**Kick-off: 200 W servo motor with absolute encoder**

Builders of small robots and packaging machines need an AC servo motor for the 60 mm flange. It runs from a drive on 100 to 120 V single-phase mains, which gives 2.5 A a phase continuously and 7.5 A at peak. We plan 60,000 a year, at a middle price.

**Ratings**
- 200 W: 0.64 N m at 3,000 rpm continuously, 1.91 N m peak, 6,000 rpm top speed
- 245 N across the middle of the output shaft; 98 N along it, either way
- Rotor inertia at most 0.16 kg cm², for fast indexing
- 17-bit absolute encoder with serial output; turns are counted while the power is off, from a 3.6 V cell in the customer's cable

**Fit**
- 60 mm square flange, pilot 50 h7 x 3 mm, four M4 bolts on a 70 mm circle, tightened from behind
- Shaft 11 h6, reaching 30 mm from the mounting face, with a 4 mm parallel key and an M4 end thread
- Existing cables: four-contact JN8-style power plug, seven-contact JN6-style encoder plug, both on one side
- At most 90 mm behind the mounting face, and 50 mm from axis to the top of the receptacles
- Motors stand side by side at 70 mm pitch
- At most 1 kg

**Environment**
- 0 to 40 °C, bolted to a metal machine part
- IP67 with both plugs on, except at the shaft passage; leave a place for an optional shaft seal
- Touchable metal is earthed through the power plug

No holding brake is wanted.

We wind, machine, press and assemble in house. Established suppliers offer castings, forgings, extrusions, mouldings, sintered parts, rubber, magnets, bearings, circuit boards and surface treatment.

---

**Torque inside a 60 mm square**

The drive fixes the torque constant: 0.64 N m / 2.5 A = 0.256 N m/A. The flange fixes the room. With 2.5 mm of wall at the flats, the stator can be 55 mm outside.

I choose twelve teeth and ten poles, a 29 mm bore and a 25 mm stack. Four coils of 48 turns in series make 192 turns a phase. With about 1 T crest in the gap, the flux linkage is about 0.026 Wb, and torque is 1.5 x 5 pole pairs x 0.026 x 1.41 x 2.5 A = 0.69 N m. Iron and bearings take about 0.03 of that, so the margin is thin. The 4.4 mm teeth then run near 1.3 T, which leaves iron for the peak.

A 34 mm bore with a shorter stack would give the same torque, but at equal torque the active rotor's inertia grows at least with diameter squared. Its 0.11 kg cm² becomes 0.15 or more, and shaft, bearing ring and encoder add 0.025. That breaks the 0.16 limit and takes slot room as well. At 29 mm I estimate 0.135.

A one-piece stator has fewer pieces, but its slot mouths would be 1.5 mm wide, and a winding needle needs a lane inside each slot. I use twelve T-shaped segments of 0.5 mm electrical steel, wound in the open and closed into a ring by a tongue and groove in each yoke. Stamping suits 36 million sheets a year. Moulded PBT caps and folded polyester film insulate each tooth.

The 0.56 mm wire carries 2.5 / 0.246 = 10 A/mm². A phase has 192 turns of about 72 mm, so 0.97 ohm, and the copper loses 3 x 2.5² x 0.97 = 18 W when cold, more when hot. Air round the coils would carry that badly. I pot the ring in heat-conducting epoxy, which also ties the segments together and covers live parts.

The stator is shrunk into the frame with 0.08 mm of interference. At 100 °C aluminium outgrows steel by 11e-6 x 55 x 80 = 0.05 mm, so 0.03 mm is left with the H7 bore at its smallest. At its largest, 0.03 mm wider, nothing is left but resin and key, so the interference must be reset from both parts' tolerances and the frame's stress before release.

The frame is extruded 6063-T6, anodised in the bar, then sawn and bored, so its end faces are bare and carry the earth from the rear bracket to the front one. A die-cast tube drawn from one end at 2 degrees would taper 1.6 mm a side over its 45 mm, and that has to come out of, or be added to, a 2.5 mm wall. The extrusion also gives the hollow corners: an M4 cap head, 7 mm across, has about 1.1 mm of room there.

Cogging repeats every 6 degrees with 12 teeth and 10 poles. I split the rotor into two packs and set their magnets 3 degrees apart, half a period. One sheet serves both packs, because the second is turned over on its keyed bore. Each 1.35 g magnet pulls outward with 0.00135 x 0.013 x 628² = 7 N at 6,000 rpm, so a bond holds it without a sleeve and the gap can be 0.35 mm. Brass rings close the core, and their holes take balancing putty.

**What the shaft load does**

The bearing centres lie 8.1 and 54.5 mm behind the mounting face. The 245 N acts 15 mm in front of it, so the front bearing carries 245 x 69.5 / 46.4 = 367 N and the rear one 122 N. A 6002 in front and a 608 behind fit round the shaft.

The C45 shaft is weakest at the 11 mm output step: 245 N x 12 mm bends it to 22 MPa, or about 50 with the notch effect of its 0.5 mm radius. C45 endures some 250 in rotating bending. Even if the whole span were only 11 mm thick, the rotor would bow by less than 0.006 mm, small against the gap.

One bearing must locate the shaft. If the front one did, aluminium would outgrow steel by 11e-6 x 58 mm x 60 K = 0.04 mm at the encoder, a tenth of its 0.4 mm optical gap. So the rear bearing locates. A stamped plate clamps its outer ring, while the front ring slides under a 50 N wave washer. The price is that the small bearing takes all the thrust, up to 98 + 50 = 148 N.

Both brackets are A380 die castings with machined seats and spigots. At this volume the dies pay, and casting forms the front one's ribs and screw notches. Four M3 screws hold each bracket. The rear reaction puts 122 N x 47 mm = 5.7 N m on the front joint, about 100 N on one screw 56 mm from the opposite edge. Thrust adds 148 / 4 = 37 N, and a tightened M3 clamps with about 2,000 N.

**Reading 131,072 positions**

One count is 0.65 µm at a track radius of 13.5 mm. A magnet and a chip on the shaft's end would be cheaper, but errors of some tenths of a degree would waste the resolution. I take a glass disc between an infrared lamp and a photodiode array with a bonded grating.

The disc has 0.03 mm of radial play on its hub. Left there, that would be 46 counts of error. It is centred on the turning shaft within 0.005 mm before its bond cures, and the remaining 8 counts go into a stored error table. The board carries a controller, its regulator and a line driver for the serial output. Two magnetic latches on its front face lie a quarter turn apart over a ring magnet in the hub, to count turns and their direction from the cell. They get at least 35 mT and need 5.

A PPS holder carries lamp and board. Crush ribs centre it on the bracket, and two moulded dowels locate the board. The lamp's legs plug into a socket, so the board lifts off without soldering.

**Leads and water**

Three phase leads of 0.34 mm² drop through a window in the frame and down a chute in the potting to a keyed plug on the connection board. The earth lead runs round a trough, fenced off from the rotor, to its own screw in the rear bracket. Seven thin signal wires go to a keyed plug on the encoder board. The earth contact is the longest, so it makes first. Two long lid screws reach the rear bracket and earth the lid, which is masked under their washers when it is painted.

Each bracket has a 1 mm O-ring in a 0.8 mm groove, squeezed by 20%. The encoder housing is moulded PBT with a flat nitrile gasket in front, squeezed by 20%, and a soft silicone bead under the pressed steel lid, squeezed by 25%. A firm flat gasket under the lid would load thin sheet between its screws. Hard stops at the screws set the squeeze. The power receptacle's two screw holes pass through the frame wall outside its seal, so their threads need sealant.

**Putting it together**

Wind the segments, close the ring, solder on the board and pot. Drop the stator into the hot frame against its shoulder, with its key in the window. Fit the power receptacle and press home its plug while the rear is open. Close the rear bracket with its bearing. The balanced, magnetised rotor enters from the front, then washer and front bracket. Optics holder, hub, disc and board follow from the rear, then housing and lid. The encoder board can be reached by removing the lid and housing; the potted winding cannot be repaired.

**Against the memo**

- **200 W, 0.64 N m:** to be tested hot. The rating is 0.64 x 314 = 201 W, and I estimate 0.66 N m after losses.
- **1.91 N m peak:** I estimate 1.93 after losses at 7.5 A; to be tested. That current exceeds the 5 A continuous rating of the power contacts, phase plug and coil pins, so the drive must limit its time.
- **6,000 rpm:** to be tested, and reached only with help on low mains. The line voltage crests at 1.73 x 3,142 x 0.026 = 141 V, all that 100 V mains gives. The drive must weaken the field above about 5,000 rpm; the memo doesn't say that it can, so I have to ask. Fewer turns would cost rated torque.
- **Shaft loads:** strength met, by the shaft and screw sums above and by static bearing ratings of 2,850 N in front and 1,370 N behind. With both loads held continuously at 3,000 rpm, I estimate 20,000 h for the front bearing but only about 9,500 h for the rear. The memo names no life, so the buyer must say whether that is enough; more needs a larger rear bearing.
- **Inertia:** met by estimate, 0.135 of 0.16 kg cm².
- **Encoder:** not met yet. The 17-bit disc, controller, turn-count magnet and latches have their places, but the board's tracks and small parts and the controller's program must be worked out before release, and the model doesn't have them. Until then the motor reports no position and counts no turns. Serial output, accuracy and cell drain are then to be tested.
- **Flange, shaft, key, plugs:** met in size, with pilot 50 h7 x 3 mm, M4 holes on 70 mm, shaft 11 h6 x 30 mm, 4 mm key and M4 end thread. Both receptacles are on top; their fit with the existing cables is to be tried. A 3 mm hex key passes the receptacle tower to its bolt with only 0.2 mm to spare, which the housing's play in its screw holes can use up, so the tower's waist must be cut deeper.
- **Length and height:** met, 79.5 of 90 mm and 45.1 of 50 mm.
- **70 mm pitch:** met, 60.1 mm over the label.
- **Mass:** met. Nominal is 820 g; my sum by piece is nearer 860 g, of 1,000 g allowed.
- **0 to 40 °C:** to be tested. The winding has no sensor, so the drive relies on current, time and encoder temperature. The board may reach 100 °C, and its socket is rated to 105 °C.
- **IP67:** to be tested, first at the tower's corner, where the lid has no screw.
- **Shaft seal:** a 27 mm recess is there, with only 2 mm of straight bore behind its chamfer, so the seal's grip is to be tested.
- **Earthing:** to be tested. Anodising or paint in the joints would insulate them, and a winding fault could then make the frame live. So the frame's end faces are bare, and so is the lid under its two long screws, which costs some masking. The earth lead, about 0.1 m long, adds 0.0175 x 0.1 / 0.34 = 0.005 ohm, little beside the 0.1 ohm usually allowed; continuity through the joints is to be tested.
- **No brake:** met; the shaft holds no load without current.
- **Middle price:** not costed.

design.py (build123d, millimetres) builds the pieces and their assembly, and ends with product, the parts list, where each made piece names the folder of its shop programs. Its other words: bodies: what moves as one, the first standing still; joins: how the copies of a body hold; joints: a tree, each at 0 in the pose drawn; cables: drawn only; order: each copy with the way it comes from, and how far; show: about six seconds of the product at work; stands: false if it is held, hung or bolted down; mounted: what a wall, door or bench holds; in_place: wound, tied or threaded where it sits; carries: the load of its use; yearly: how many are made in a year; spec: the ratings, loads, sizes and flows of such a product; drives: what moves each axis; tools: tool points with their payload. Part 1 of 3:

FILE: design.py
"""AC servo motor, 60 mm flange, 200 W, 100 V class, with a 17-bit absolute encoder.

Pieces are drawn about the motor's axis: z runs rearward from the mounting face, y points up,
and x points to the right as seen from behind.
"""
import math

from build123d import *


# ---- Outline of the body
SIDE = 60  # across the flats
HALF = SIDE / 2
HOLLOW_AT = 20  # the corners are hollowed from here outward, for the mounting bolts
HOLLOW_R = 5
EAR_R = 3
EAR_NEAR, EAR_FAR = 16.6, 26.4  # the screw in an ear, from the two centre planes
FRAME_FROM, FRAME_TO = 7.5, 52.5
BRACKET_TO = 56  # rear face of the rear bracket
LID_AT = 75
BODY_LENGTH = 79.5
TIE_SCREWS = [(-EAR_NEAR, EAR_FAR), (-EAR_FAR, -EAR_NEAR), (EAR_NEAR, -EAR_FAR), (EAR_FAR, EAR_NEAR)]  # M3, set like a pinwheel
LUG_SCREWS = [(EAR_NEAR, EAR_FAR), (-EAR_NEAR, -EAR_FAR)]  # M2, housing to rear bracket
LONG_SCREWS = [(-EAR_FAR, EAR_NEAR), (EAR_FAR, -EAR_NEAR)]  # M2.5, lid to rear bracket
TOP_SCREW = (0, 30.6)
LID_SCREWS = [TIE_SCREWS[1], TIE_SCREWS[3], TOP_SCREW]  # M2.5, lid to housing
M2, M25, M3, M4 = 2, 2.5, 3, 4
PITCH = {M2: 0.4, M25: 0.45, M3: 0.5, M4: 0.7}
CLEAR = {M2: 2.4, M25: 2.9, M3: 3.4, M4: 4.5}
LEAD = 0.3  # lead-in chamfer of bores, spigots and journals

# ---- Frame
RIB_FROM, RIB_PITCH, RIB_COUNT = 12.5, 0.85, 5  # bands of fine lengthwise ribs on both sides
RIB_DEEP, RIB_R = 0.15, 0.5
STATOR_D = 55  # frame bore, H7
REAR_REGISTER = 54  # its step is the stator's shoulder
TIE_THREAD = 8  # depth of the M3 threads
TIP_ROOM_D, TIP_ROOM = 3.4, 2.5  # room for the tips of the housing's screws
WINDOW_W, WINDOW_FROM, WINDOW_TO, WINDOW_R = 13, 39.8, 48.2, 2.2  # way for the leads
LABEL_L, LABEL_W, LABEL_T, LABEL_AT = 33, 14, 0.1, 29.3

# ---- Die-cast brackets
STOCK = 0.4  # machining stock
CAST_DRAFT, CAST_R = 2, 0.6
FLANGE_T, FLANGE_R, FLANGE_EDGE = 6.5, 4.5, 0.35
EAR_EDGE, EAR_SLOPE, EAR_BLEND = 0.5, 35, 0.5  # the ears' broken rear edge, and their blend into the body
FRONT_PARTING = FLANGE_T - EAR_EDGE
BOLT_CIRCLE = 70  # 60 mm servo flange: four M4 bolts
PILOT_D, PILOT_H, PILOT_EDGE = 50, 3, 0.5  # 60 mm servo flange: pilot 50 h7
NOTCH_R, NOTCH_DEEP, NOTCH_DRAFT, NOTCH_ROOT_R = 3.25, 3.4, 5, 0.5
RECESS_D, RECESS_FLOOR = 27, 1  # seat of the optional oil seal
RECESS_MOUTH, RECESS_LEAD = 29.4, 2
OPENING_D = 18
FRONT_SEAT_FROM, FRONT_BOSS_D, FRONT_BOSS_TO = 2, 37, 11.6
POCKET_FLOOR, POCKET_R = 2.2, 1.5  # cored room round the front bearing
WEB_COUNT, WEB_TURN, WEB_T, WEB_TO = 6, 15, 1.8, 8.5
SPIGOT_L, SPIGOT_BORE, SPIGOT_PLAY = 2.7, 49.6, 0.03
CORD, GROOVE_W, GROOVE_DEEP = 1, 1.3, 0.8  # O-ring and its groove
PAD_D, PAD_TO = 44, 57.8  # pilot of the optics holder
REAR_BOSS_D, REAR_LIP_D, REAR_LIP_T, REAR_FLOOR = 27, 18.5, 2, 53
EARTH_CIRCLE, EARTH_TURN = 20, 240  # radius and angle of the earth screw

# ---- Bearings: bore, outside, width, outside of the inner ring
FRONT_BEARING = (15, 32, 9, 20.4)  # 6002-2RS
REAR_BEARING = (8, 22, 7, 12.5)  # 608-2RS
BALL_SHARE = 0.56  # the balls' size as a share of the bearing's section
SEAT_PLAY = 0.02  # the front outer ring slides
WAVE_OD, WAVE_ID, WAVE_T, WAVE_HIGH = 31.6, 26.4, 0.4, 1.6  # 2.5 high when free, 50 N as fitted
FRONT_BEARING_AT = FRONT_SEAT_FROM + WAVE_HIGH
REAR_SEAT_DEEP = 6.8  # a 608 is 6.88 to 7 wide: it always stands proud of the pad, and the retainer clamps it
REAR_BEARING_AT = PAD_TO - REAR_SEAT_DEEP
REAR_BEARING_TO = REAR_BEARING_AT + REAR_BEARING[2]
RETAINER_T, RETAINER_D, RETAINER_LOBE = 1.52, 27, 3.3
RETAINER_CIRCLE, RETAINER_TURN = 15.2, 90  # radius and angle of its three screws

# ---- Shaft
SHAFT_D, SHAFT_OUT, SHAFT_EDGE = 11, 30, 0.5  # 11 h6
SHOULDER_D, SHOULDER_TO = 14, 3
COLLAR_D = 17.6
CORE_SEAT_D, CORE_GRIP = 14, 0.04  # straight knurl, for the press fit of core and rings
CORE_KEYWAY_W, CORE_KEYWAY_DEEP = 2.5, 0.9  # clocks the two packs of the core
NECK_D, SHAFT_END = 11, 61.8
JOURNAL_GRIP = 0.008  # k5
END_THREAD, END_SINK = 8, 5
HUB_THREAD, HUB_SINK = 8, 4
KEY_W, KEY_L, KEY_EDGE, KEYWAY_DEEP, KEYWAY_L = 4, 18, 0.2, 2.5, 20  # DIN 6885 B 4 x 4
KEYWAY_W = KEY_W - 0.04  # DIN 6885 P9, at its low end: it grips every h9 key
KEY_TURN = 225

# ---- Stator: each segment is drawn with its tooth along x
TEETH = 12
SHEET, SHEETS, STACK_FROM = 0.5, 50, 17
STACK = SHEET * SHEETS
STACK_TO = STACK_FROM + STACK
STATOR_GRIP = 0.08  # shrink fit: 0.12 of play in a frame at 180 C, and still 0.03 tight with both at 100 C
STATOR_BORE, YOKE_AT, TOOTH_W, SLOT_R = 29, 24, 4.4, 0.4
SHOE_W, SHOE_EDGE, SHOE_ROOT = 6, 14.8, 15.4
TONGUE_AT, TONGUE_R, TONGUE_PLAY = 26.15, 0.6, 0.02
PEG_AT, PEG_HOLE, PEG_D, PEG_L = 25.4, 1.5, 1.4, 1.5
LEAD_TURN = 86  # the slot that lies under the power receptacle
FILM, LINER_LEGS, LINER_LAP, LAP_PLAY = 0.25, (3.9, 6.1), 0.8, 0.1  # the slot liner laps into both insulators
LINER_L = STACK + 2 * LINER_LAP
COIL_FROM, COIL_TO = 15.85, YOKE_AT - FILM
SADDLE_W = TOOTH_W + 2 * FILM
SADDLE_H, SADDLE_R, CHEEK_T = 1.5, 0.6, 1.1  # insulator
INNER_CHEEK_W, INNER_CHEEK_H = 7.4, 3.4
OUTER_CHEEK_W, OUTER_CHEEK_TOP, OUTER_CHEEK_H = 11.6, 8.2, 4.8
POST_W, POST_TO, POST_H = 6, 26.2, 3.8
PIN_D, PIN_L, PIN_FROM, PIN_AT, PIN_APART = 0.8, 5.5, 0.8, 24.95, 3  # terminal pins
PIN_GRIP = 0.006  # the pins' barbs do the holding
WIRE = 0.56  # copper; 0.63 over the enamel, and each layer nests in the one below
LAYERS = (2, 3, 3, 3, 4, 4, 4, 5, 5, 5, 5, 5)  # 48 turns: layers in each row from the bore outward
COIL_ROW = (COIL_TO - COIL_FROM - FILM) / len(LAYERS)
RING_BOARD_D, RING_BOARD_BORE, RING_BOARD_T = 52.8, 30, 1
RING_BOARD_AT = STACK_TO + OUTER_CHEEK_H
RING_BOARD_TO = RING_BOARD_AT + RING_BOARD_T
LEAD_NOTCH_W, LEAD_NOTCH_AT, PIN_HOLE = 7.4, 23, 1.1
PHASE_AT, PHASE_PITCH, PHASE_PIN_D, PHASE_HOLE = (18.5, -0.7), 2, 0.6, 0.9  # the phase socket, along and across the lead slot
PHASE_SOCKET, PHASE_PLUG = (5.6, 7.6, 3.4), (4.8, 6.4, 2)
PHASE_PADS = [(PHASE_AT[0], PHASE_AT[1] + k * PHASE_PITCH) for k in (-1, 0, 1)]  # U, V, W
POTTING_FROM, POTTING_TO, POTTING_PLAY = 11.7, 48.9, 0.1  # the resin's end faces, and its play in the frame
DISH_D, DISH_FLOOR_D, DISH_AT = 38.8, 33.2, 13  # room for the front bearing
FENCE_T, FENCE_TO = 1, 51.3  # keeps the leads from the rotor
CHUTE_W, CHUTE_AT, CHUTE_SLOPE = 7, 22.6, 39  # slanted way from the window, which the phase plug and the earth tag pass
STATOR_KEY_L, STATOR_KEY_LEAD = 4, 1.5  # enters the frame's window, with the same play, and clocks the stator
POWER_WIRE, SIGNAL_WIRE = 1.2, 0.6  # over the insulation

# ---- Rotor
POLES, STAGGER = 10, 3  # two rows of magnets, half a cogging period apart
CORE_D, CORE_RIB_W, CORE_RIB_H = 23.3, 0.7, 0.5
CORE_KEY_W, CORE_KEY_H = 2.45, 0.75  # the tongue in each sheet's bore
MAGNET_T, MAGNET_EDGE, MAGNET_ARC, MAGNET_L, BOND = 2.5, 1.3, 31.5, 12.3, 0.03  # 0.2 of play each way in its pocket; the air gap is 0.35
BALANCE_D, BALANCE_T, BALANCE_HOLE, BALANCE_CIRCLE = 26, 1.52, 2, 10.1

# ---- Encoder
DISC_D, DISC_BORE, DISC_T, DISC_AT, TRACK_R = 32, 14, 1, 66.3, 13.5
DISC_PLAY = 0.06  # room to centre the tracks on the turning shaft before the bond cures
OPTIC_GAP = 0.4  # on each side of the disc
HUB_NOSE_D, HUB_NOSE_L, HUB_FLANGE_D, HUB_FLANGE_T, HUB_TO = 11, 2, 18.5, 1.5, 67.5
HUB_BORE_TO, HUB_SEAT_AT, HUB_PLAY = 62.2, 64.1, 0.02
COUNT_MAGNET, COUNT_MAGNET_AT = (12, 6, 2), 65.3  # outside, bore, height
LATCH_CIRCLE = sum(COUNT_MAGNET[:2]) / 4  # the turn counter's sensors lie over the middle of the ring, in 35 mT or more
LATCH, LATCH_TURNS = (2.4, 2.9, 1.1), (0, 90)  # a quarter turn apart, they also tell the direction
CONTROLLER, LINE_DRIVER, REGULATOR = (7, 7, 0.9), (3, 4.9, 1.1), (2.9, 2.8, 1.2)
LINE_DRIVER_AT, REGULATOR_AT = (8, 0), (-8, 0)  # on either side of the controller, behind the board
HOLDER_D, HOLDER_FROM, DECK_FROM, DECK_T, DECK_BORE = 47, 56.1, 61.9, 1.5, 19.8
HOLDER_PLAY, CRUSH_RIBS, CRUSH_D, CRUSH = 0.2, 6, 1, 0.015  # crush ribs centre it on the pad without play
HOLDER_CIRCLE, HOLDER_TURN, HOLDER_BOSS_D = 20, 30, 5  # radius and angle of its three screws
CLOCK_AT, CLOCK_D, CLOCK_L = (-HOLDER_CIRCLE, 0), 1.9, 1.5  # clocking peg
LAMP_D, LAMP_L, LAMP_BARREL_D, LAMP_RIM_D = 4.7, 4.6, 7, 5.4  # TO-46 can with a lens
LAMP_LEG_D, LAMP_LEGS_APART, LAMP_LEGS_AT, LAMP_LEG_DROP, LAMP_LEG_HOLE = 0.45, 2.54, 19.5, 0.9, 0.8
LAMP_SOCKET, LAMP_LEG_IN, LAMP_LEG_GRIP, LAMP_FUNNEL = (2.54, 5.08, 3), 2.4, 0.02, 1.3  # turned-pin socket strip, 2.54 pitch
GUIDE_W, GUIDE_L, GUIDE_HOLE = 2.6, 5.2, 1  # the post that holds the lamp's legs under their socket
LAMP_TOP = DISC_AT - OPTIC_GAP
DETECTOR_W, DETECTOR_T, GRATING_T = 5, 1.5, 0.5
BOARD_AT = DISC_AT + DISC_T + OPTIC_GAP + GRATING_T + DETECTOR_T
DOWEL_CIRCLE, DOWEL_TURN, DOWEL_POST_D = 21.2, 60, 3.4  # two moulded dowels locate the board
DOWEL_D, DOWEL_PLAY, DOWEL_L, DOWEL_SLOT = 2, 0.03, 3.2, 2.6  # they enter before the lamp's legs do
BOARD_T, BOARD_HOLE = 1.2, 2.2
SOCKET_AT, SOCKET_SIZE, SOCKET_WAYS = (-8, 13), (9, 5.35, 3.2), 7  # Molex Pico-Clasp, 1 mm pitch, side entry
PLUG_SIZE, PLUG_IN, PLUG_GRIP = (7.8, 5, 1.9), 3, 0.04

# ---- Encoder housing and lid
GASKET_GAP = 0.4  # the seams before and behind the housing
GASKET_T, REBATE, GASKET_LIP, GASKET_PLAY = 1.5, 0.8, 0.7, 0.15  # squeezed by a fifth
GASKET_BORE = 48
BEAD_W, BEAD_H = 1, 2  # the lid's soft gasket, squeezed by a quarter at 0.5 N a mm, which the flat lid bears
BEAD_GROOVE_W, BEAD_GROOVE_DEEP, BEAD_LIP = 1.4, 1.1, 0.65
HOUSING_FROM, HOUSING_TO = BRACKET_TO + GASKET_GAP, LID_AT - GASKET_GAP
LUG_TO = 60.2  # lugs and screw reliefs end here, and the tower begins
MOULD_DRAFT = 1
HOUSING_HALF = 29.9
RELIEF_R = 3.4  # round the heads of the rear cap screws
CUT_X, CUT_Y, CUT_R = 12.6, 23.2, 3.5  # corner that is cut away behind each lug
STEP_W, STEP_TOP = 10.4, 33.7  # raised middle of the top
TOWER_SIDE, TOWER_TOP, TOWER_R = 24.8, 38.7, 1.5
TOWER_FOOT, WAIST_AT, WAIST, WAIST_R = 27.8, 25.4, 22.8, 3.6
BLOCK_AT = (-15.7, 67.2)  # x and z of the encoder receptacle
BLOCK_W, BLOCK_TO, BLOCK_FOOT, BLOCK_TOP, BLOCK_R = 21.6, 73.5, 29.5, 40, 1.5
BLOCK_CREASE, BLOCK_LEAN, BLOCK_SIDE_LEAN = 35, 0.8, 0.25  # front and sides lean in above the crease
WALL, RIM_WALL = 2.5, 3  # the rear part's wall has room for the gasket's groove
TOWER_FLOOR = LUG_TO + WALL
LOBE_AT, LOBE_R = (20.8, 10.6), 5.5  # the wall goes round each ear
EAR_CORE_AT, EAR_CORE_D = (15.2, -25.4), 5
STOP_D = 5.6  # hard pads at the screws, which set the gaskets' squeeze
PLUG_NUTS, PLUG_NUT_D, PLUG_NUT_L = (17, 8), 2.7, 3  # M2 inserts for the encoder plug
LID_NUT_D, LID_NUT_L, LID_NUT_ROOM = 3.5, 4, 11  # M2.5 inserts, on whose ends the lid bears, and their cored holes
LID_T, LID_INSET = 0.91, 0.25  # 20 gauge sheet
DOME_D, DOME_SLOPE, DOME_R, DOME_ROOT_R = 45.6, 45, 5, 2

# ---- Receptacles
POWER_AT = (1.6, 42.5)  # x and z
POWER_BASE, POWER_BASE_R, POWER_LOBE_R = (27.5, 16.8, 5), 2, 5.45
POWER_SCREWS_APART, POWER_POCKET_D, POWER_SEAT = 21.2, 6, 2.8
POWER_NUTS, POWER_NUT_DEEP = (22, 12), 4  # M2 holes for the power plug
POWER_SHROUD, SHROUD_WALL, SHROUD_KEY, SHROUD_EDGE = (14.3, 7.4, 4), 0.6, 0.9, 0.45
POWER_SLOT, POWER_SLOTS_APART, POWER_SLOT_CUT = (15.3, 1.6, 1.2), 9.4, 1.1
GUIDE_RIB, GUIDE_RIB_DOWN = (1, 1.2), 0.5  # one behind the contacts and two before them
POWER_PITCH, POWER_ROW, POWER_PIN_TOP, EARTH_PIN_TOP = 3.25, -0.7, 7.6, 8.1
POWER_PIN, POWER_FLOOR, POWER_ROOM = (0.7, 1.2), 4.2, 3  # the blade's section
BARREL_D, BARREL_L, BARREL_AT, BARREL_TILT = 1.4, 2, 2.2, 50  # solder cups
POWER_SEAL, POWER_SEAL_R = (15.2, 11), 3.2  # middle line of the seal
POWER_SEAL_AT = 1.5
SIGNAL_SHROUD, SIGNAL_KEY = (9.6, 7.4, 5.1), 1.4
KEY_POCKET, KEY_POCKET_DEEP = 1, 2  # three-cornered pockets behind the shroud's keys
SIGNAL_FLANGE, SIGNAL_FLANGE_R, SIGNAL_COLLAR = (12.2, 8.4, 1.6), 2.1, 0.6  # the seal is stretched round it
SIGNAL_FOOT, SIGNAL_FOOT_R, SIGNAL_PLAY = 4.6, 1.2, 0.08
SIGNAL_PIN_D, SIGNAL_PITCH, SIGNAL_ROWS, SIGNAL_PIN_TOP, SIGNAL_TAIL = 0.5, 1, 2.1, 3.8, 5.6
SIGNAL_SEAL, SIGNAL_SEAL_R, SIGNAL_CORD = (13.1, 9.3), 2.6, 1.2

# ---- Washers: bore, outside, thickness
TIE_WASHER = (3.2, 6, 0.5)  # ISO 7092
LUG_WASHER, LUG_SPRING = (2.2, 4.5, 0.3), (2.1, 4.4, 0.5)  # ISO 7092, DIN 127
LONG_WASHER, LONG_SPRING = (2.7, 6, 0.5), (2.6, 5.1, 1)  # ISO 7089, DIN 7980
TAG_HOLE, TAG_RING, TAG_T, TAG_L, TAG_W, TAG_EYE = 2.7, 4.8, 0.3, 10, 2.5, 1.2

LOW = (Align.CENTER, Align.CENTER, Align.MIN)
HIGH = (Align.CENTER, Align.CENTER, Align.MAX)


def tan(degrees):
    return math.tan(math.radians(degrees))


def polar(radius, degrees):
    return radius * math.cos(math.radians(degrees)), radius * math.sin(math.radians(degrees))


def turned(corners, degrees):
    """Corners (x, y) or (x, y, radius), turned about the axis."""
    c, s = polar(1, degrees)
    return [(x * c - y * s, x * s + y * c, *rest) for x, y, *rest in corners]


def all_round(corners, count=4):
    return [corner for k in range(count) for corner in turned(corners, 360 * k / count)]


def outline(corners, plane=Plane.XY):
    """The face within corners (x, y) or (x, y, radius), counterclockwise."""
    points, bends = [Vector(*corner[:2]) for corner in corners], []
    for k, point in enumerate(points):
        radius = corners[k][2] if len(corners[k]) > 2 else 0
        back, on = (points[k - 1] - point).normalized(), (points[(k + 1) % len(points)] - point).normalized()
        half = math.acos(back.dot(on)) / 2
        crown = point + (back + on).normalized() * (radius / math.sin(half) - radius)
        bends.append((point + back * (radius / math.tan(half)), crown, point + on * (radius / math.tan(half))))
    edges = []
    for before, (start, crown, end) in zip(bends[-1:] + bends, bends):
        if (start - before[2]).length > 1e-6:
            edges.append(Edge.make_line(before[2], start))
        if (end - start).length > 1e-6:
            edges.append(Edge.make_three_point_arc(start, crown, end))
    return Face(Wire(edges)).moved(plane.location)


def section(corners):
    """A half section (radius, z) to revolve about the axis."""
    return outline(corners, Plane.XZ)


def station(z):
    return Plane.XY.offset(z)


def deck(x, y, z):
    """A plane that faces up, at (x, y, z); its own y runs forward."""
    return Plane((x, y, z), x_dir=(1, 0, 0), z_dir=(0, 1, 0))


BOLTS = all_round([polar(BOLT_CIRCLE / 2, 45)])
RETAINER_SCREWS = all_round([polar(RETAINER_CIRCLE, RETAINER_TURN)], 3)
HOLDER_SCREWS = all_round([polar(HOLDER_CIRCLE, HOLDER_TURN)], 3)
TOOTH_TURNS = [LEAD_TURN + 180 / TEETH + 360 * k / TEETH for k in range(TEETH)]
PINS = [spot for angle in TOOTH_TURNS for spot in turned([(PIN_AT, -PIN_APART / 2), (PIN_AT, PIN_APART / 2)], angle)]
LAMP_LEGS = [(LAMP_LEGS_AT, side * LAMP_LEGS_APART / 2) for side in (-1, 1)]
DOWELS = all_round([polar(DOWEL_CIRCLE, DOWEL_TURN)], 2)
EARTH_AT, TAG_TURN = polar(EARTH_CIRCLE, EARTH_TURN), EARTH_TURN - 100
POWER_SCREWS = [POWER_AT[0] + side * POWER_SCREWS_APART / 2 for side in (-1, 1)]


def body_corners(half=HALF, hollow=HOLLOW_AT):
    return all_round([(half, hollow, EAR_R), (hollow, hollow, HOLLOW_R + HOLLOW_AT - hollow), (hollow, half, EAR_R)])


# ---------------------------------------------------------------- Housing of the motor

def frame_corners():
    """The extruded section, with two bands of ribs on each side."""
    band = [(HALF - RIB_DEEP * (k % 2), RIB_FROM + k * RIB_PITCH / 2, RIB_R) for k in range(2 * RIB_COUNT + 1)]
    return all_round([(x, -y, r) for x, y, r in band[::-1]] + band + body_corners()[:6], 2)


def make_frame():
    with BuildPart() as frame:
        extrude(outline(frame_corners(), station(FRAME_FROM)), amount=FRAME_TO - FRAME_FROM)
        front, rear = STATOR_D / 2, REAR_REGISTER / 2
        revolve(section([(0, FRAME_FROM), (front + LEAD, FRAME_FROM), (front, FRAME_FROM + LEAD), (front, STACK_TO), (rear, STACK_TO),
                         (rear, FRAME_TO - LEAD), (rear + LEAD, FRAME_TO), (0, FRAME_TO)]), Axis.Z, mode=Mode.SUBTRACT)
        for z, align in ((FRAME_FROM, LOW), (FRAME_TO, HIGH)):
            with Locations(station(z)), Locations(*TIE_SCREWS):
                Cylinder(M3 / 2, TIE_THREAD, align=align, mode=Mode.SUBTRACT)
                Cylinder((M3 - PITCH[M3]) / 2, TIE_THREAD + 3 * PITCH[M3], align=align, mode=Mode.SUBTRACT)
        with Locations(station(FRAME_TO)), Locations(*LUG_SCREWS, *LONG_SCREWS):
            Cylinder(TIP_ROOM_D / 2, TIP_ROOM, align=HIGH, mode=Mode.SUBTRACT)
        with BuildSketch(deck(POWER_AT[0], HALF, (WINDOW_FROM + WINDOW_TO) / 2)):
            RectangleRounded(WINDOW_W, WINDOW_TO - WINDOW_FROM, WINDOW_R)
        extrude(amount=-HALF / 2, mode=Mode.SUBTRACT)
        with Locations(*[deck(x, HALF, POWER_AT[1]) for x in POWER_SCREWS]):
            Cylinder(M25 / 2, HALF / 2, align=HIGH, mode=Mode.SUBTRACT)
    return frame.part


def spigot_corners(diameter, face, way):
    """A spigot from its O-ring groove at the face out to its end; way is 1 rearward or -1 forward."""
    crest, root = (diameter - SPIGOT_PLAY) / 2, diameter / 2 - GROOVE_DEEP
    return [(root, face), (root, face + way * GROOVE_W), (crest, face + way * GROOVE_W), (crest, face + way * (SPIGOT_L - LEAD)), (crest - LEAD, face + way * SPIGOT_L)]


def front_casting():
    """The front bracket as it leaves the die, which parts at the rear edge of the ears."""
    with BuildPart() as casting:
        with BuildSketch(station(FRONT_PARTING)) as flange:
            RectangleRounded(SIDE, SIDE, FLANGE_R)
        extrude(amount=-FRONT_PARTING - STOCK, taper=CAST_DRAFT)
        chamfer(casting.faces().sort_by(Axis.Z)[0].edges(), FLANGE_EDGE + STOCK)
        extrude(flange.sketch, amount=EAR_EDGE, taper=EAR_SLOPE)
        extrude(outline(body_corners(), station(FRONT_PARTING)), amount=FRAME_FROM + STOCK - FRONT_PARTING, taper=CAST_DRAFT)
        with BuildPart():  # the blends at the roots of the ears
            extrude(outline(body_corners(HALF, HOLLOW_AT + EAR_BLEND), station(FLANGE_T)), amount=EAR_BLEND + 0.1, taper=45)
            extrude(flange.sketch, amount=EAR_EDGE + 2 * EAR_BLEND, taper=EAR_SLOPE, mode=Mode.INTERSECT)
        for x, y in TIE_SCREWS:  # notches for the screw heads, open to the nearer edge
            way = 90 * round(math.degrees(math.atan2(y, x)) / 90)
            with BuildPart(mode=Mode.SUBTRACT) as notch:
                with BuildSketch(station(NOTCH_DEEP)):
                    with Locations(Pos(x, y) * Rot(0, 0, way) * Pos(NOTCH_R, 0)):
                        SlotCenterToCenter(2 * NOTCH_R, 2 * NOTCH_R)
                extrude(amount=-NOTCH_DEEP - 2 * STOCK, taper=-NOTCH_DRAFT)
                fillet(notch.edges().group_by(Axis.Z)[-1], NOTCH_ROOT_R)
        pilot, spigot, boss = PILOT_D / 2 + STOCK, STATOR_D / 2 + STOCK, FRONT_BOSS_D / 2
        spigot_end, boss_end, lean = FRAME_FROM + SPIGOT_L + STOCK, FRONT_BOSS_TO + STOCK, tan(2 * CAST_DRAFT)
        revolve(section([(0, -PILOT_H), (pilot - STOCK - PILOT_EDGE, -PILOT_H), (pilot, -PILOT_H + STOCK + PILOT_EDGE), (pilot + lean * PILOT_H, 0), (0, 0)]), Axis.Z)
        revolve(section([(0, FLANGE_T), (spigot + 1.5, FLANGE_T), (spigot + 1.5, FRAME_FROM + STOCK), (spigot + lean * SPIGOT_L, FRAME_FROM + STOCK, CAST_R),
                         (spigot, spigot_end), (boss, spigot_end), (boss, boss_end), (0, boss_end)]), Axis.Z)
        slope = tan(CAST_DRAFT + 1) * (boss_end - POCKET_FLOOR)
        pocket = revolve(section([(boss + slope - STOCK, POCKET_FLOOR, POCKET_R), (SPIGOT_BORE / 2 - slope, POCKET_FLOOR, POCKET_R), (SPIGOT_BORE / 2, boss_end), (boss - STOCK, boss_end)]), Axis.Z, mode=Mode.PRIVATE)
        with BuildPart(mode=Mode.PRIVATE) as webs:
            with BuildSketch(station(WEB_TO)):
                with PolarLocations((boss + SPIGOT_BORE / 2) / 2, WEB_COUNT, WEB_TURN):
                    Rectangle(SPIGOT_BORE / 2 - boss + 2, WEB_T)
            extrude(amount=-WEB_TO, taper=-2 * CAST_DRAFT)
            fillet(webs.edges().group_by(Axis.Z)[-1], CAST_R)
        with BuildPart(mode=Mode.SUBTRACT) as cored:
            add(pocket)
            add(webs.part, mode=Mode.SUBTRACT)
            fillet(new_edges(pocket, webs.part, combined=cored.part), CAST_R)
        seat, recess, opening = FRONT_BEARING[1] / 2 - STOCK, RECESS_D / 2 - STOCK, OPENING_D / 2 - STOCK
        revolve(section([(0, -PILOT_H), (recess, -PILOT_H), (recess - STOCK, RECESS_FLOOR - STOCK, 0.8), (opening, RECESS_FLOOR - STOCK), (opening - STOCK / 2, FRONT_SEAT_FROM + STOCK),
                         (seat - slope, FRONT_SEAT_FROM + STOCK, 0.8), (seat, boss_end), (0, boss_end)]), Axis.Z, mode=Mode.SUBTRACT)
        with Locations(station(FLANGE_T)), Locations(*BOLTS):  # cored leads of the mounting holes
            Cone(CLEAR[M4] / 2 - STOCK / 2, CLEAR[M4] / 2 - 3 * STOCK / 2, FLANGE_T + STOCK, align=HIGH, mode=Mode.SUBTRACT)
    return casting.part


def make_front_bracket():
    with BuildPart() as bracket:
        add(front_casting())
        pilot, seat = (PILOT_D - 0.012) / 2, (FRONT_BEARING[1] + SEAT_PLAY) / 2
        revolve(section([(pilot, -PILOT_H), (SIDE, -PILOT_H), (SIDE, 0), (pilot, 0)]), Axis.Z, mode=Mode.SUBTRACT)  # mounting face and pilot
        spigot_end, clear = FRAME_FROM + SPIGOT_L, SPIGOT_BORE / 2 - 2
        revolve(section([(SIDE, FRAME_FROM), *spigot_corners(STATOR_D, FRAME_FROM, 1), (clear, spigot_end), (clear, FRONT_BOSS_TO), (0, FRONT_BOSS_TO), (0, SIDE), (SIDE, SIDE)]), Axis.Z, mode=Mode.SUBTRACT)
        revolve(section([(0, -PILOT_H), (RECESS_MOUTH / 2, -PILOT_H), (RECESS_D / 2, -PILOT_H + RECESS_LEAD), (RECESS_D / 2, RECESS_FLOOR, 0.2), (OPENING_D / 2, RECESS_FLOOR),
                         (OPENING_D / 2, FRONT_SEAT_FROM), (seat, FRONT_SEAT_FROM, 0.2), (seat, FRONT_BOSS_TO - 2 * LEAD), (seat + LEAD, FRONT_BOSS_TO), (0, FRONT_BOSS_TO)]), Axis.Z, mode=Mode.SUBTRACT)
        with Locations(*BOLTS):
            Cylinder(CLEAR[M4] / 2, FLANGE_T, align=LOW, mode=Mode.SUBTRACT)
            Cone(CLEAR[M4] / 2 + 0.2, CLEAR[M4] / 2, 0.2, align=LOW, mode=Mode.SUBTRACT)
        with Locations(*TIE_SCREWS):
            Cylinder(CLEAR[M3] / 2, FRAME_FROM, align=LOW, mode=Mode.SUBTRACT)
    return bracket.part


def rear_casting():
    """The rear bracket as it leaves the die, which parts at the front of the rim."""
    with BuildPart() as casting:
        extrude(outline(body_corners(), station(FRAME_TO - STOCK)), amount=BRACKET_TO - FRAME_TO + 2 * STOCK, taper=CAST_DRAFT)
        spigot, pad, boss, seat = REAR_REGISTER / 2 + STOCK, PAD_D / 2 + STOCK, REAR_BOSS_D / 2, REAR_BEARING[1] / 2 - STOCK
        spigot_end, boss_end, back, lean = FRAME_TO - SPIGOT_L - STOCK, REAR_BEARING_AT - REAR_LIP_T, PAD_TO + STOCK, 0.35
        revolve(section([(0, boss_end), (boss, boss_end), (boss, spigot_end), (spigot, spigot_end), (spigot + lean, FRAME_TO - STOCK, CAST_R), (spigot + 2, FRAME_TO - STOCK), (pad + lean, BRACKET_TO), (pad, back), (0, back)]), Axis.Z)
        revolve(section([(boss - lean, boss_end), (SPIGOT_BORE / 2, boss_end), (SPIGOT_BORE / 2 - lean - 0.1, REAR_FLOOR, 1), (boss + 0.1, REAR_FLOOR, 1)]), Axis.Z, mode=Mode.SUBTRACT)
        lip = REAR_LIP_D / 2 - STOCK
        revolve(section([(0, boss_end), (lip, boss_end), (lip - STOCK / 2, REAR_BEARING_AT + STOCK), (seat - 0.45, REAR_BEARING_AT + STOCK, 0.8), (seat, back), (0, back)]), Axis.Z, mode=Mode.SUBTRACT)
    return casting.part


def make_rear_bracket():
    with BuildPart() as bracket:
        add(rear_casting())
        spigot_end, clear, pad, seat = FRAME_TO - SPIGOT_L, SPIGOT_BORE / 2 - 2, (PAD_D - SPIGOT_PLAY) / 2, REAR_BEARING[1] / 2
        revolve(section([(SIDE, FRAME_TO), *spigot_corners(REAR_REGISTER, FRAME_TO, -1), (clear, spigot_end), (clear, 0), (SIDE, 0)]), Axis.Z, mode=Mode.SUBTRACT)
        revolve(section([(SIDE, BRACKET_TO), (pad, BRACKET_TO), (pad, PAD_TO - LEAD), (pad - LEAD, PAD_TO), (seat + LEAD, PAD_TO), (seat, PAD_TO - 2 * LEAD), (seat, REAR_BEARING_AT, 0.2),
                         (REAR_LIP_D / 2, REAR_BEARING_AT), (REAR_LIP_D / 2, 0), (0, 0), (0, SIDE), (SIDE, SIDE)]), Axis.Z, mode=Mode.SUBTRACT)
        for diameter, spots in ((CLEAR[M3], TIE_SCREWS), (M25, [*LONG_SCREWS, *RETAINER_SCREWS, EARTH_AT]), (M2, [*LUG_SCREWS, *HOLDER_SCREWS]), (CLOCK_D + 0.1, [CLOCK_AT])):
            with Locations(station(PAD_TO)), Locations(*spots):
                Cylinder(diameter / 2, PAD_TO - FRAME_TO + 1, align=HIGH, mode=Mode.SUBTRACT)
    return bracket.part


def make_retainer():
    """Bears on the rear bearing's outer ring, and its screws spring the three lobes toward the pad."""
    with BuildPart() as retainer:
        with BuildSketch():
            tip, root, flat = RETAINER_CIRCLE + RETAINER_LOBE, RETAINER_D / 2 - 1.5, RETAINER_D / 2 / math.cos(math.radians(20))
            lobe = [(root, -RETAINER_LOBE - 2, 1), (tip, -RETAINER_LOBE, RETAINER_LOBE - 0.5), (tip, RETAINER_LOBE, RETAINER_LOBE - 0.5), (root, RETAINER_LOBE + 2, 1), (*polar(flat, 60), RETAINER_D / 2)]
            add(outline(all_round(turned(lobe, RETAINER_TURN), 3)))
            Circle(REAR_LIP_D / 2, mode=Mode.SUBTRACT)
            with Locations(*RETAINER_SCREWS):
                Circle(CLEAR[M25] / 2, mode=Mode.SUBTRACT)
        extrude(amount=RETAINER_T)
    return retainer.part


def make_label():
    with BuildPart() as label:
        with BuildSketch():
            RectangleRounded(LABEL_L, LABEL_W, 0.5)
        extrude(amount=LABEL_T)
    return label.part


# ---------------------------------------------------------------- Stator

def make_stator_lamination():
    """A T-shaped segment with a tongue at one end of its yoke and a groove at the other."""
    half, back, bore = 180 / TEETH, (STATOR_D + STATOR_GRIP) / 2, STATOR_BORE / 2
    flank = [(bore - 1, SHOE_W / 2), (SHOE_EDGE, SHOE_W / 2), (SHOE_ROOT, TOOTH_W / 2, SLOT_R), (YOKE_AT, TOOTH_W / 2, SLOT_R), (YOKE_AT, YOKE_AT * tan(half)), (HALF, HALF * tan(half))]
    with BuildPart() as lamination:
        with BuildSketch():
            add(outline([(x, -y, *r) for x, y, *r in flank] + flank[::-1]))
            Circle(back, mode=Mode.INTERSECT)
            Circle(bore, mode=Mode.SUBTRACT)
            with Locations(polar(TONGUE_AT, half)):
                Circle(TONGUE_R)
            with Locations(polar(TONGUE_AT, -half)):
                Circle(TONGUE_R + TONGUE_PLAY, mode=Mode.SUBTRACT)
            with Locations((PEG_AT, 0)):
                Circle(PEG_HOLE / 2, mode=Mode.SUBTRACT)
        extrude(amount=SHEET)
    return lamination.part


def make_slot_liner():
    """A channel of film between coil and tooth."""
    flank, (inner, outer) = TOOTH_W / 2, LINER_LEGS
    with BuildPart() as liner:
        extrude(outline([(COIL_FROM - FILM, flank, 2 * FILM), (YOKE_AT, flank, 2 * FILM), (YOKE_AT, outer), (COIL_TO, outer), (COIL_TO, flank + FILM, FILM),
                         (COIL_FROM, flank + FILM, FILM), (COIL_FROM, inner), (COIL_FROM - FILM, inner)]), amount=LINER_L / 2, both=True)
    return liner.part


def make_insulator():
    """Sits on the end of a tooth and guides the coil between two cheeks."""
    with BuildPart() as insulator:
        saddle, low, top = SADDLE_W / 2, OUTER_CHEEK_W / 2, OUTER_CHEEK_TOP / 2
        extrude(outline([(-saddle, 0), (saddle, 0), (saddle, SADDLE_H, SADDLE_R), (-saddle, SADDLE_H, SADDLE_R)], Plane.YZ.offset(COIL_FROM - CHEEK_T / 2)), amount=COIL_TO - COIL_FROM + CHEEK_T)
        with BuildSketch():
            with Locations((COIL_FROM - CHEEK_T / 2, 0)):
                Rectangle(CHEEK_T, INNER_CHEEK_W)
        extrude(amount=INNER_CHEEK_H, taper=MOULD_DRAFT / 2)
        with BuildSketch():
            with Locations((COIL_TO + CHEEK_T / 2, 0)):
                Rectangle(CHEEK_T, OUTER_CHEEK_W)
        with BuildSketch(station(OUTER_CHEEK_H)):
            with Locations((COIL_TO + CHEEK_T / 2, 0)):
                Rectangle(CHEEK_T - 2 * OUTER_CHEEK_H * tan(MOULD_DRAFT / 2), OUTER_CHEEK_TOP)
        loft(ruled=True)
        with BuildSketch():
            with Locations(((COIL_TO + CHEEK_T / 2 + POST_TO) / 2, 0)):
                Rectangle(POST_TO - COIL_TO - CHEEK_T / 2, POST_W)
        extrude(amount=POST_H, taper=MOULD_DRAFT)
        for side in (-1, 1):  # room for the ends of the liners
            with Locations(((COIL_FROM - FILM + YOKE_AT) / 2, side * (TOOTH_W + OUTER_CHEEK_W) / 2)):
                Box(YOKE_AT - COIL_FROM + FILM, OUTER_CHEEK_W, LINER_LAP + LAP_PLAY, align=LOW, mode=Mode.SUBTRACT)
        with Locations((PIN_AT, 0, POST_H)):  # the coil's ends leave between the two horns that carry the board
            Box(POST_W, POST_W, OUTER_CHEEK_H, align=LOW, mode=Mode.SUBTRACT)
        with Locations((PIN_AT, -PIN_APART / 2, PIN_FROM), (PIN_AT, PIN_APART / 2, PIN_FROM)):
            Cylinder((PIN_D - PIN_GRIP) / 2, POST_H, align=LOW, mode=Mode.SUBTRACT)
        with Locations((PEG_AT, 0)):
            Cone(PEG_D / 2 - 0.08, PEG_D / 2, PEG_L, align=HIGH)
    return insulator.part


def make_coil():
    """48 turns in stepped layers, with both ends wrapped round the terminal pins."""
    with BuildPart() as coil:
        for k, layers in enumerate(LAYERS):
            build = layers * WIRE
            with BuildPart() as turns:
                with BuildSketch(Plane.YZ.offset(COIL_FROM + FILM / 2 + k * COIL_ROW)):
                    RectangleRounded(SADDLE_W + 2 * build, STACK + 2 * (SADDLE_H + build), SADDLE_R + build)
                extrude(amount=COIL_ROW)
                chamfer(turns.edges().filter_by(Axis.X, reverse=True), WIRE / 4)
        with BuildSketch(Plane.YZ.offset(COIL_FROM)):
            RectangleRounded(SADDLE_W, STACK + 2 * SADDLE_H, SADDLE_R)
        extrude(amount=COIL_TO - COIL_FROM, mode=Mode.SUBTRACT)
        with BuildSketch(station(STACK / 2 + POST_H)):
            with Locations((PIN_AT, -PIN_APART / 2), (PIN_AT, PIN_APART / 2)):
                Circle(PIN_D / 2 + WIRE)
                Rectangle(PIN_AT - COIL_TO + WIRE, WIRE, align=(Align.MAX, Align.CENTER))
                Circle(PIN_D / 2, mode=Mode.SUBTRACT)
        extrude(amount=WIRE - 0.1)
    return coil.part


def make_terminal_pin():
    with BuildPart() as pin:
        Cylinder(PIN_D / 2, PIN_L, align=LOW)
        chamfer(pin.edges().filter_by(GeomType.CIRCLE), 0.15)
    return pin.part


def make_connection_board():
    """Joins the coils in series and in star."""
    with BuildPart() as board:
        with BuildSketch():
            Circle(RING_BOARD_D / 2)
            Circle(RING_BOARD_BORE / 2, mode=Mode.SUBTRACT)
            with PolarLocations(LEAD_NOTCH_AT + LEAD_NOTCH_W / 2, 1, LEAD_TURN):
                RectangleRounded(LEAD_NOTCH_W, LEAD_NOTCH_W, 1, mode=Mode.SUBTRACT)
            with Locations(*PINS):
                Circle(PIN_HOLE / 2, mode=Mode.SUBTRACT)
            with Locations(*turned(PHASE_PADS, LEAD_TURN)):
                Circle(PHASE_HOLE / 2, mode=Mode.SUBTRACT)
        extrude(amount=RING_BOARD_T)
    return board.part


def phase_plug_corners(play=0.0):
    """One corner is cut off, so that the plug fits one way only; the leads leave toward +x."""
    front, back, side = PHASE_SOCKET[0] / 2, PHASE_SOCKET[0] / 2 - PHASE_PLUG[0], (PHASE_PLUG[1] + play) / 2
    return [(front, -side), (front, side), (back + 1, side), (back, side - 1), (back, -side)]


def make_phase_socket():
    with BuildPart() as socket:
        Box(*PHASE_SOCKET, align=LOW)
        extrude(outline(phase_plug_corners(-PLUG_GRIP), station(PHASE_SOCKET[2])), amount=-PHASE_PLUG[2], mode=Mode.SUBTRACT)
        with GridLocations(0, PHASE_PITCH, 1, len(PHASE_PADS)):
            Cylinder(PHASE_PIN_D / 2, RING_BOARD_T, align=HIGH)
    return socket.part


def make_phase_plug():
    with BuildPart() as plug:
        extrude(outline(phase_plug_corners()), amount=-PHASE_PLUG[2])
        chamfer(plug.faces().sort_by(Axis.Z)[0].edges(), LEAD)
    return plug.part


def wound_tooth():
    """The room that one tooth takes with its liners, insulators, coil and pins."""
    (inner, outer), flank, middle = LINER_LEGS, TOOTH_W / 2, station(STACK_FROM + STACK / 2)
    lined = [(COIL_FROM - FILM, inner), (COIL_FROM, inner), (COIL_FROM, flank), (COIL_TO, flank), (COIL_TO, outer), (YOKE_AT, outer)]
    with BuildPart() as tooth:
        extrude(outline([(x, -y) for x, y in lined] + lined[::-1], middle), amount=LINER_L / 2 + LAP_PLAY, both=True)
        for layers in sorted(set(LAYERS)):
            start, build = COIL_FROM + (FILM / 2 + LAYERS.index(layers) * COIL_ROW) * (layers > LAYERS[0]), layers * WIRE
            with BuildSketch(Plane((start, 0, middle.origin.Z), x_dir=(0, 1, 0), z_dir=(1, 0, 0))):
                RectangleRounded(SADDLE_W + 2 * build, STACK + 2 * (SADDLE_H + build), SADDLE_R + build)
            extrude(amount=COIL_TO - start)
        with Locations(Location((0, 0, STACK_FROM), (180, 0, 0)), Pos(0, 0, STACK_TO)):
            add(make_insulator())
        with Locations(station(STACK_TO + POST_H)), Locations((PIN_AT, -PIN_APART / 2), (PIN_AT, PIN_APART / 2)):
            Cylinder(PIN_D / 2 + WIRE, WIRE - 0.1, align=LOW)
            Box(PIN_AT - COIL_TO + WIRE, WIRE, WIRE - 0.1, align=(Align.MAX, Align.CENTER, Align.MIN))
        with Locations(station(STACK_TO + PIN_FROM)), Locations((PIN_AT, -PIN_APART / 2), (PIN_AT, PIN_APART / 2)):
            Cylinder(PIN_D / 2, PIN_L, align=LOW)
    return tooth.part

def make_potting():
    """Cast under vacuum with the segments clamped round a mandrel: it makes them one body, covers all that is live and carries the coils' heat."""
    # The resin between the turns and in the finest gaps is left out
    bore, front, rear, half = STATOR_BORE / 2, STATOR_D / 2 - POTTING_PLAY, REAR_REGISTER / 2 - POTTING_PLAY, 180 / TEETH
    flank = turned([(math.sqrt(bore ** 2 - SHOE_W ** 2 / 4), SHOE_W / 2), (SHOE_EDGE, SHOE_W / 2), (COIL_FROM - FILM, SHOE_W / 2), (YOKE_AT, SHOE_W / 2)], -half)
    tooth, board = wound_tooth(), make_connection_board()
    with BuildPart() as potting:
        revolve(section([(bore, DISH_AT), (DISH_FLOOR_D / 2, DISH_AT), (DISH_D / 2, POTTING_FROM), (front, POTTING_FROM, 0.5), (front, STACK_FROM), (bore, STACK_FROM)]), Axis.Z)
        revolve(section([(bore, STACK_TO), (rear, STACK_TO), (rear, POTTING_TO - LEAD), (rear - LEAD, POTTING_TO), (bore + FENCE_T, POTTING_TO),
                         (bore + FENCE_T, FENCE_TO, LEAD), (bore, FENCE_TO, LEAD)]), Axis.Z)
        with BuildSketch(station(STACK_FROM)):  # the slots
            with PolarLocations(0, TEETH, LEAD_TURN):
                add(outline(flank + [(YOKE_AT / math.cos(math.radians(half)), 0)] + [(x, -y) for x, y in flank[::-1]]))
            Circle(bore, mode=Mode.SUBTRACT)
        extrude(amount=STACK)
        with BuildPart():  # the key
            side, end = WINDOW_W / 2 - POTTING_PLAY, STACK_TO + STATOR_KEY_L
            extrude(outline([(-side, 0), (-side, STATOR_KEY_LEAD - STATOR_KEY_L), (LEAD * 2 - side, -STATOR_KEY_L), (side - LEAD * 2, -STATOR_KEY_L), (side, STATOR_KEY_LEAD - STATOR_KEY_L), (side, 0)],
                            deck(POWER_AT[0], HALF, STACK_TO)), amount=-HALF / 2)
            revolve(section([(rear - LEAD, STACK_TO), (front, STACK_TO), (front, end), (rear - LEAD, end)]), Axis.Z, mode=Mode.INTERSECT)
        with Locations(Rot(0, 0, LEAD_TURN)):
            add(extrude(section([(CHUTE_AT, POTTING_TO), (HALF, POTTING_TO - (HALF - CHUTE_AT) * tan(CHUTE_SLOPE)), (HALF, POTTING_TO)]), amount=CHUTE_W / 2, both=True, mode=Mode.PRIVATE), mode=Mode.SUBTRACT)
            with Locations((*PHASE_AT, RING_BOARD_TO)):
                Box(*PHASE_SOCKET, align=LOW, mode=Mode.SUBTRACT)
        with PolarLocations(0, TEETH, TOOTH_TURNS[0]):
            add(tooth, mode=Mode.SUBTRACT)
        extrude(Face(board.faces().sort_by(Axis.Z)[0].outer_wire()).moved(Pos(0, 0, RING_BOARD_AT)) - station(RING_BOARD_AT) * Face(Wire.make_circle(RING_BOARD_BORE / 2)), amount=RING_BOARD_T, dir=(0, 0, 1), mode=Mode.SUBTRACT)
    return potting.part


# ---------------------------------------------------------------- Rotor

def shaft_corners():
    """The shaft's half section from the tip to the rear end."""
    tip, shoulder, collar, core, neck = (SHAFT_D - 0.006) / 2, SHOULDER_D / 2, COLLAR_D / 2, (CORE_SEAT_D + CORE_GRIP) / 2, NECK_D / 2
    front, rear = (FRONT_BEARING[0] + JOURNAL_GRIP) / 2, (REAR_BEARING[0] + JOURNAL_GRIP) / 2
    collar_from, collar_to, core_to = FRONT_BEARING_AT + FRONT_BEARING[2], STACK_FROM - BALANCE_T, STACK_TO + BALANCE_T + 1.5
    return [(tip - SHAFT_EDGE, -SHAFT_OUT), (tip, -SHAFT_OUT + SHAFT_EDGE), (tip, -PILOT_H, 0.5), (shoulder - SHAFT_EDGE, -PILOT_H), (shoulder, -PILOT_H + SHAFT_EDGE),
            (shoulder, SHOULDER_TO - SHAFT_EDGE), (front, SHOULDER_TO), (front, collar_from, 0.2), (collar, collar_from),
            (collar, collar_to), (core, collar_to, 0.2), (core, core_to - 1), (core - LEAD, core_to), (neck, core_to, 0.5),
            (neck, REAR_BEARING_AT), (rear, REAR_BEARING_AT, 0.2), (rear, SHAFT_END - SHAFT_EDGE), (rear - LEAD, SHAFT_END)]


def make_shaft():
    with BuildPart() as shaft:
        revolve(section([(0, -SHAFT_OUT), *shaft_corners(), (0, SHAFT_END)]), Axis.Z)
        for end, size, deep, sink in ((Plane((0, 0, -SHAFT_OUT)), M4, END_THREAD, END_SINK), (Plane((0, 0, SHAFT_END), z_dir=(0, 0, -1)), M3, HUB_THREAD, HUB_SINK)):
            with Locations(end):
                Cylinder(size / 2, deep, align=LOW, mode=Mode.SUBTRACT)
                Cylinder((size - PITCH[size]) / 2, deep + 3 * PITCH[size], align=LOW, mode=Mode.SUBTRACT)
                Cone(sink / 2, 0, sink / 2, align=LOW, mode=Mode.SUBTRACT)
        with BuildSketch(Plane((SHAFT_D / 2 - KEYWAY_DEEP, 0, -SHAFT_OUT), x_dir=(0, 0, 1), z_dir=(1, 0, 0))):
            SlotOverall(2 * KEYWAY_L, KEYWAY_W)
        extrude(amount=KEY_W, mode=Mode.SUBTRACT)
        with BuildSketch(Plane((CORE_SEAT_D / 2 - CORE_KEYWAY_DEEP, 0, STACK_TO), x_dir=(0, 0, 1), z_dir=(1, 0, 0))):  # open toward the neck
            SlotCenterToCenter(2 * STACK, CORE_KEYWAY_W)
        extrude(amount=CORE_KEYWAY_W, mode=Mode.SUBTRACT)
    return shaft.part


def make_key():
    with BuildPart() as key:
        Box(KEY_W, KEY_W, KEY_L, align=(Align.MIN, Align.CENTER, Align.MIN))
        chamfer(key.edges(), KEY_EDGE)
    return key.part


def make_rotor_lamination():
    """Ten small ribs space the magnets. They lie half the stagger off the tongue, so the second pack is the first one turned over."""
    with BuildPart() as lamination:
        with BuildSketch():
            Circle(CORE_D / 2)
            with PolarLocations(CORE_D / 2, POLES, 180 / POLES - STAGGER / 2):
                Rectangle(2 * CORE_RIB_H, CORE_RIB_W)
            Circle(CORE_SEAT_D / 2, mode=Mode.SUBTRACT)
            with Locations((CORE_SEAT_D / 2, 0)):
                RectangleRounded(2 * CORE_KEY_H, CORE_KEY_W, SHEET / 2)
        extrude(amount=SHEET)
    return lamination.part


def make_magnet():
    """Crowned, for a sinusoidal field; north and south take turns round the core."""
    seat, half = CORE_D / 2 + BOND, MAGNET_ARC / 2
    with BuildPart() as magnet:
        with BuildSketch():
            with BuildLine():
                ThreePointArc(polar(seat + MAGNET_EDGE, -half), (CORE_D / 2 + MAGNET_T, 0), polar(seat + MAGNET_EDGE, half))
                Line(polar(seat + MAGNET_EDGE, half), polar(seat, half))
                ThreePointArc(polar(seat, half), (seat, 0), polar(seat, -half))
                Line(polar(seat, -half), polar(seat + MAGNET_EDGE, -half))
            make_face()
        extrude(amount=MAGNET_L / 2, both=True)
    return magnet.part


def make_balance_ring():
    """Closes the stack; its holes take the balancing putty."""
    with BuildPart() as ring:
        with BuildSketch():
            Circle(BALANCE_D / 2)
            Circle(CORE_SEAT_D / 2, mode=Mode.SUBTRACT)
            with PolarLocations(BALANCE_CIRCLE, POLES):
                Circle(BALANCE_HOLE / 2, mode=Mode.SUBTRACT)
        extrude(amount=BALANCE_T)
    return ring.part


# ---------------------------------------------------------------- Encoder

def hub_corners():
    """The hub's outside, from the bearing to the rear end."""
    nose, barrel, flange = HUB_NOSE_D / 2, (DISC_BORE - DISC_PLAY) / 2, HUB_FLANGE_D / 2
    return [(nose, REAR_BEARING_TO), (nose, REAR_BEARING_TO + HUB_NOSE_L), (barrel, REAR_BEARING_TO + HUB_NOSE_L + barrel - nose), (barrel, DISC_AT - HUB_FLANGE_T, 0.4), (flange, DISC_AT - HUB_FLANGE_T),
            (flange, DISC_AT), (barrel, DISC_AT), (barrel, HUB_TO - 0.2), (barrel - 0.2, HUB_TO)]


def make_hub():
    """Carries the disc and the turn-count magnet, and clamps the rear bearing's inner ring."""
    bore, pocket, head = (REAR_BEARING[0] + HUB_PLAY) / 2, COUNT_MAGNET[0] / 2 + 0.03, COUNT_MAGNET[1] / 2
    with BuildPart() as hub:
        revolve(section([*hub_corners(), (pocket, HUB_TO), (pocket, COUNT_MAGNET_AT), (head, COUNT_MAGNET_AT), (head, HUB_SEAT_AT), (CLEAR[M3] / 2, HUB_SEAT_AT),
                         (CLEAR[M3] / 2, HUB_BORE_TO), (bore, HUB_BORE_TO), (bore, REAR_BEARING_TO + LEAD), (bore + LEAD, REAR_BEARING_TO)]), Axis.Z)
    return hub.part


def make_optics_holder():
    """Crush ribs centre it on the rear bracket's pad, and two dowels locate the board on it."""
    top, lean, rim, bore = DECK_FROM + DECK_T, tan(MOULD_DRAFT / 2), HOLDER_D / 2, (PAD_D + HOLDER_PLAY) / 2
    up, down = lean * (BOARD_AT - top), lean * (DECK_FROM - HOLDER_FROM)
    with BuildPart() as holder:
        revolve(section([(bore + LEAD, HOLDER_FROM), (rim - down, HOLDER_FROM), (rim, DECK_FROM), (rim - up, BOARD_AT), (bore + up, BOARD_AT), (bore - 0.05, top, 0.5),
                         (DECK_BORE / 2, top), (DECK_BORE / 2, DECK_FROM), (bore - down, DECK_FROM, 0.5), (bore, HOLDER_FROM + LEAD)]), Axis.Z)
        for far, spots in ((BOARD_AT, HOLDER_SCREWS), (PAD_TO, [*HOLDER_SCREWS, CLOCK_AT])):
            with BuildSketch(station(DECK_FROM)):
                with Locations(*spots):
                    Circle(HOLDER_BOSS_D / 2)
            extrude(amount=far - DECK_FROM, taper=MOULD_DRAFT)
        with Locations(station(HOLDER_FROM + LEAD)), PolarLocations((PAD_D - SPIGOT_PLAY + CRUSH_D) / 2 - CRUSH, CRUSH_RIBS):
            Cone(CRUSH_D / 2, CRUSH_D / 2 + down, DECK_FROM - HOLDER_FROM - LEAD, align=LOW)
            Cone(CRUSH_D / 8, CRUSH_D / 2, LEAD, align=HIGH)
        with BuildSketch(station(top)):
            with Locations(*DOWELS):
                Circle(DOWEL_POST_D / 2)
        extrude(amount=BOARD_AT - top, taper=MOULD_DRAFT)
        with Locations(station(BOARD_AT + BOARD_T)), Locations(*DOWELS):
            Cylinder((DOWEL_D - DOWEL_PLAY) / 2, BOARD_T, align=HIGH)
            Cone((DOWEL_D - DOWEL_PLAY) / 2, DOWEL_D / 2 - LEAD, DOWEL_L - BOARD_T, align=LOW)
        with BuildSketch(station(top)):
            with Locations((LAMP_LEGS_AT, 0)):
                SlotOverall(GUIDE_L, GUIDE_W, rotation=90)
        extrude(amount=DISC_AT - top, taper=MOULD_DRAFT / 2)
        with Locations(station(PAD_TO)), Locations(CLOCK_AT):
            Cone(CLOCK_D / 2 - 0.1, CLOCK_D / 2, CLOCK_L, align=HIGH)
        with Locations((TRACK_R, 0, DECK_FROM)):
            Cone(LAMP_BARREL_D / 2, LAMP_BARREL_D / 2 - 0.07, LAMP_TOP - DECK_FROM, align=LOW)
            Cone(LAMP_D / 2 + 0.06, LAMP_D / 2 + 0.02, LAMP_TOP - DECK_FROM, align=LOW, mode=Mode.SUBTRACT)
        with Locations(station(DECK_FROM)):
            with Locations(*HOLDER_SCREWS):
                Cone(BOARD_HOLE / 2, BOARD_HOLE / 2 + 0.1, BOARD_AT - DECK_FROM, align=LOW, mode=Mode.SUBTRACT)
                Cone(BOARD_HOLE / 2 + 0.05, BOARD_HOLE / 2, DECK_FROM - PAD_TO, align=HIGH, mode=Mode.SUBTRACT)
            with Locations(*LAMP_LEGS):
                Cone(GUIDE_HOLE / 2 + 0.2, GUIDE_HOLE / 2, DISC_AT - DECK_FROM, align=LOW, mode=Mode.SUBTRACT)
        with Locations(station(top)), Locations(CLOCK_AT):  # its boss is cored out
            Cone(BOARD_HOLE / 2 - 0.1, BOARD_HOLE / 2, DECK_FROM - PAD_TO, align=HIGH, mode=Mode.SUBTRACT)
    return holder.part


def make_encoder_board():
    with BuildPart() as board:
        with BuildSketch():
            Circle(HOLDER_D / 2)
            with Locations(*HOLDER_SCREWS):
                Circle(BOARD_HOLE / 2, mode=Mode.SUBTRACT)
            with Locations(*LAMP_LEGS):
                Circle(LAMP_LEG_HOLE / 2, mode=Mode.SUBTRACT)
            with Locations(DOWELS[0]):
                Circle(DOWEL_D / 2, mode=Mode.SUBTRACT)
            with Locations(DOWELS[1]):
                SlotOverall(DOWEL_SLOT, DOWEL_D, rotation=DOWEL_TURN, mode=Mode.SUBTRACT)
        extrude(amount=BOARD_T)
    return board.part


def make_lamp():
    """Its rim bears under the holder's deck, and its formed legs pass the disc's edge and plug into the board's socket."""
    foot = LAMP_TOP - LAMP_L
    bend = foot - LAMP_LEG_DROP
    with BuildPart() as lamp:
        revolve(section([(0, foot), (LAMP_RIM_D / 2, foot), (LAMP_RIM_D / 2, DECK_FROM), (LAMP_D / 2, DECK_FROM), (LAMP_D / 2, LAMP_TOP - 0.1, 1.5), (0, LAMP_TOP - 0.1)]), Axis.Z)
        for x, y in LAMP_LEGS:
            with BuildLine() as leg:
                FilletPolyline((0, y, foot), (0, y, bend), (x - TRACK_R, y, bend), (x - TRACK_R, y, BOARD_AT - LAMP_SOCKET[2] + LAMP_LEG_IN), radius=0.6)
            with BuildSketch(Plane((0, y, foot))):
                Circle(LAMP_LEG_D / 2)
            sweep(path=leg.wire())
    return lamp.part


def make_lamp_socket():
    with BuildPart() as socket:
        Box(*LAMP_SOCKET, align=HIGH)
        with GridLocations(0, LAMP_LEGS_APART, 1, 2):
            Cylinder(LAMP_LEG_HOLE / 2 - 0.15, BOARD_T + 0.8, align=LOW)
            with Locations((0, 0, -LAMP_SOCKET[2])):
                Cylinder((LAMP_LEG_D - LAMP_LEG_GRIP) / 2, LAMP_LEG_IN + LEAD, align=LOW, mode=Mode.SUBTRACT)
                Cone(LAMP_FUNNEL / 2, 0, LAMP_FUNNEL / 2, align=LOW, mode=Mode.SUBTRACT)
    return socket.part


def make_grating():
    """The detector's maker aligns it with the photodiodes and bonds it on."""
    with BuildPart() as grating:
        Box(DETECTOR_W, DETECTOR_W, GRATING_T, align=HIGH)
    return grating.part


def make_detector():
    with BuildPart() as detector:
        Box(DETECTOR_W, DETECTOR_W, DETECTOR_T, align=HIGH)
    return detector.part


def make_chip(length, width, height):
    """A packaged circuit with its leads; the board's tracks and small parts are left out."""
    with BuildPart() as chip:
        Box(length, width, height, align=LOW)
    return chip.part
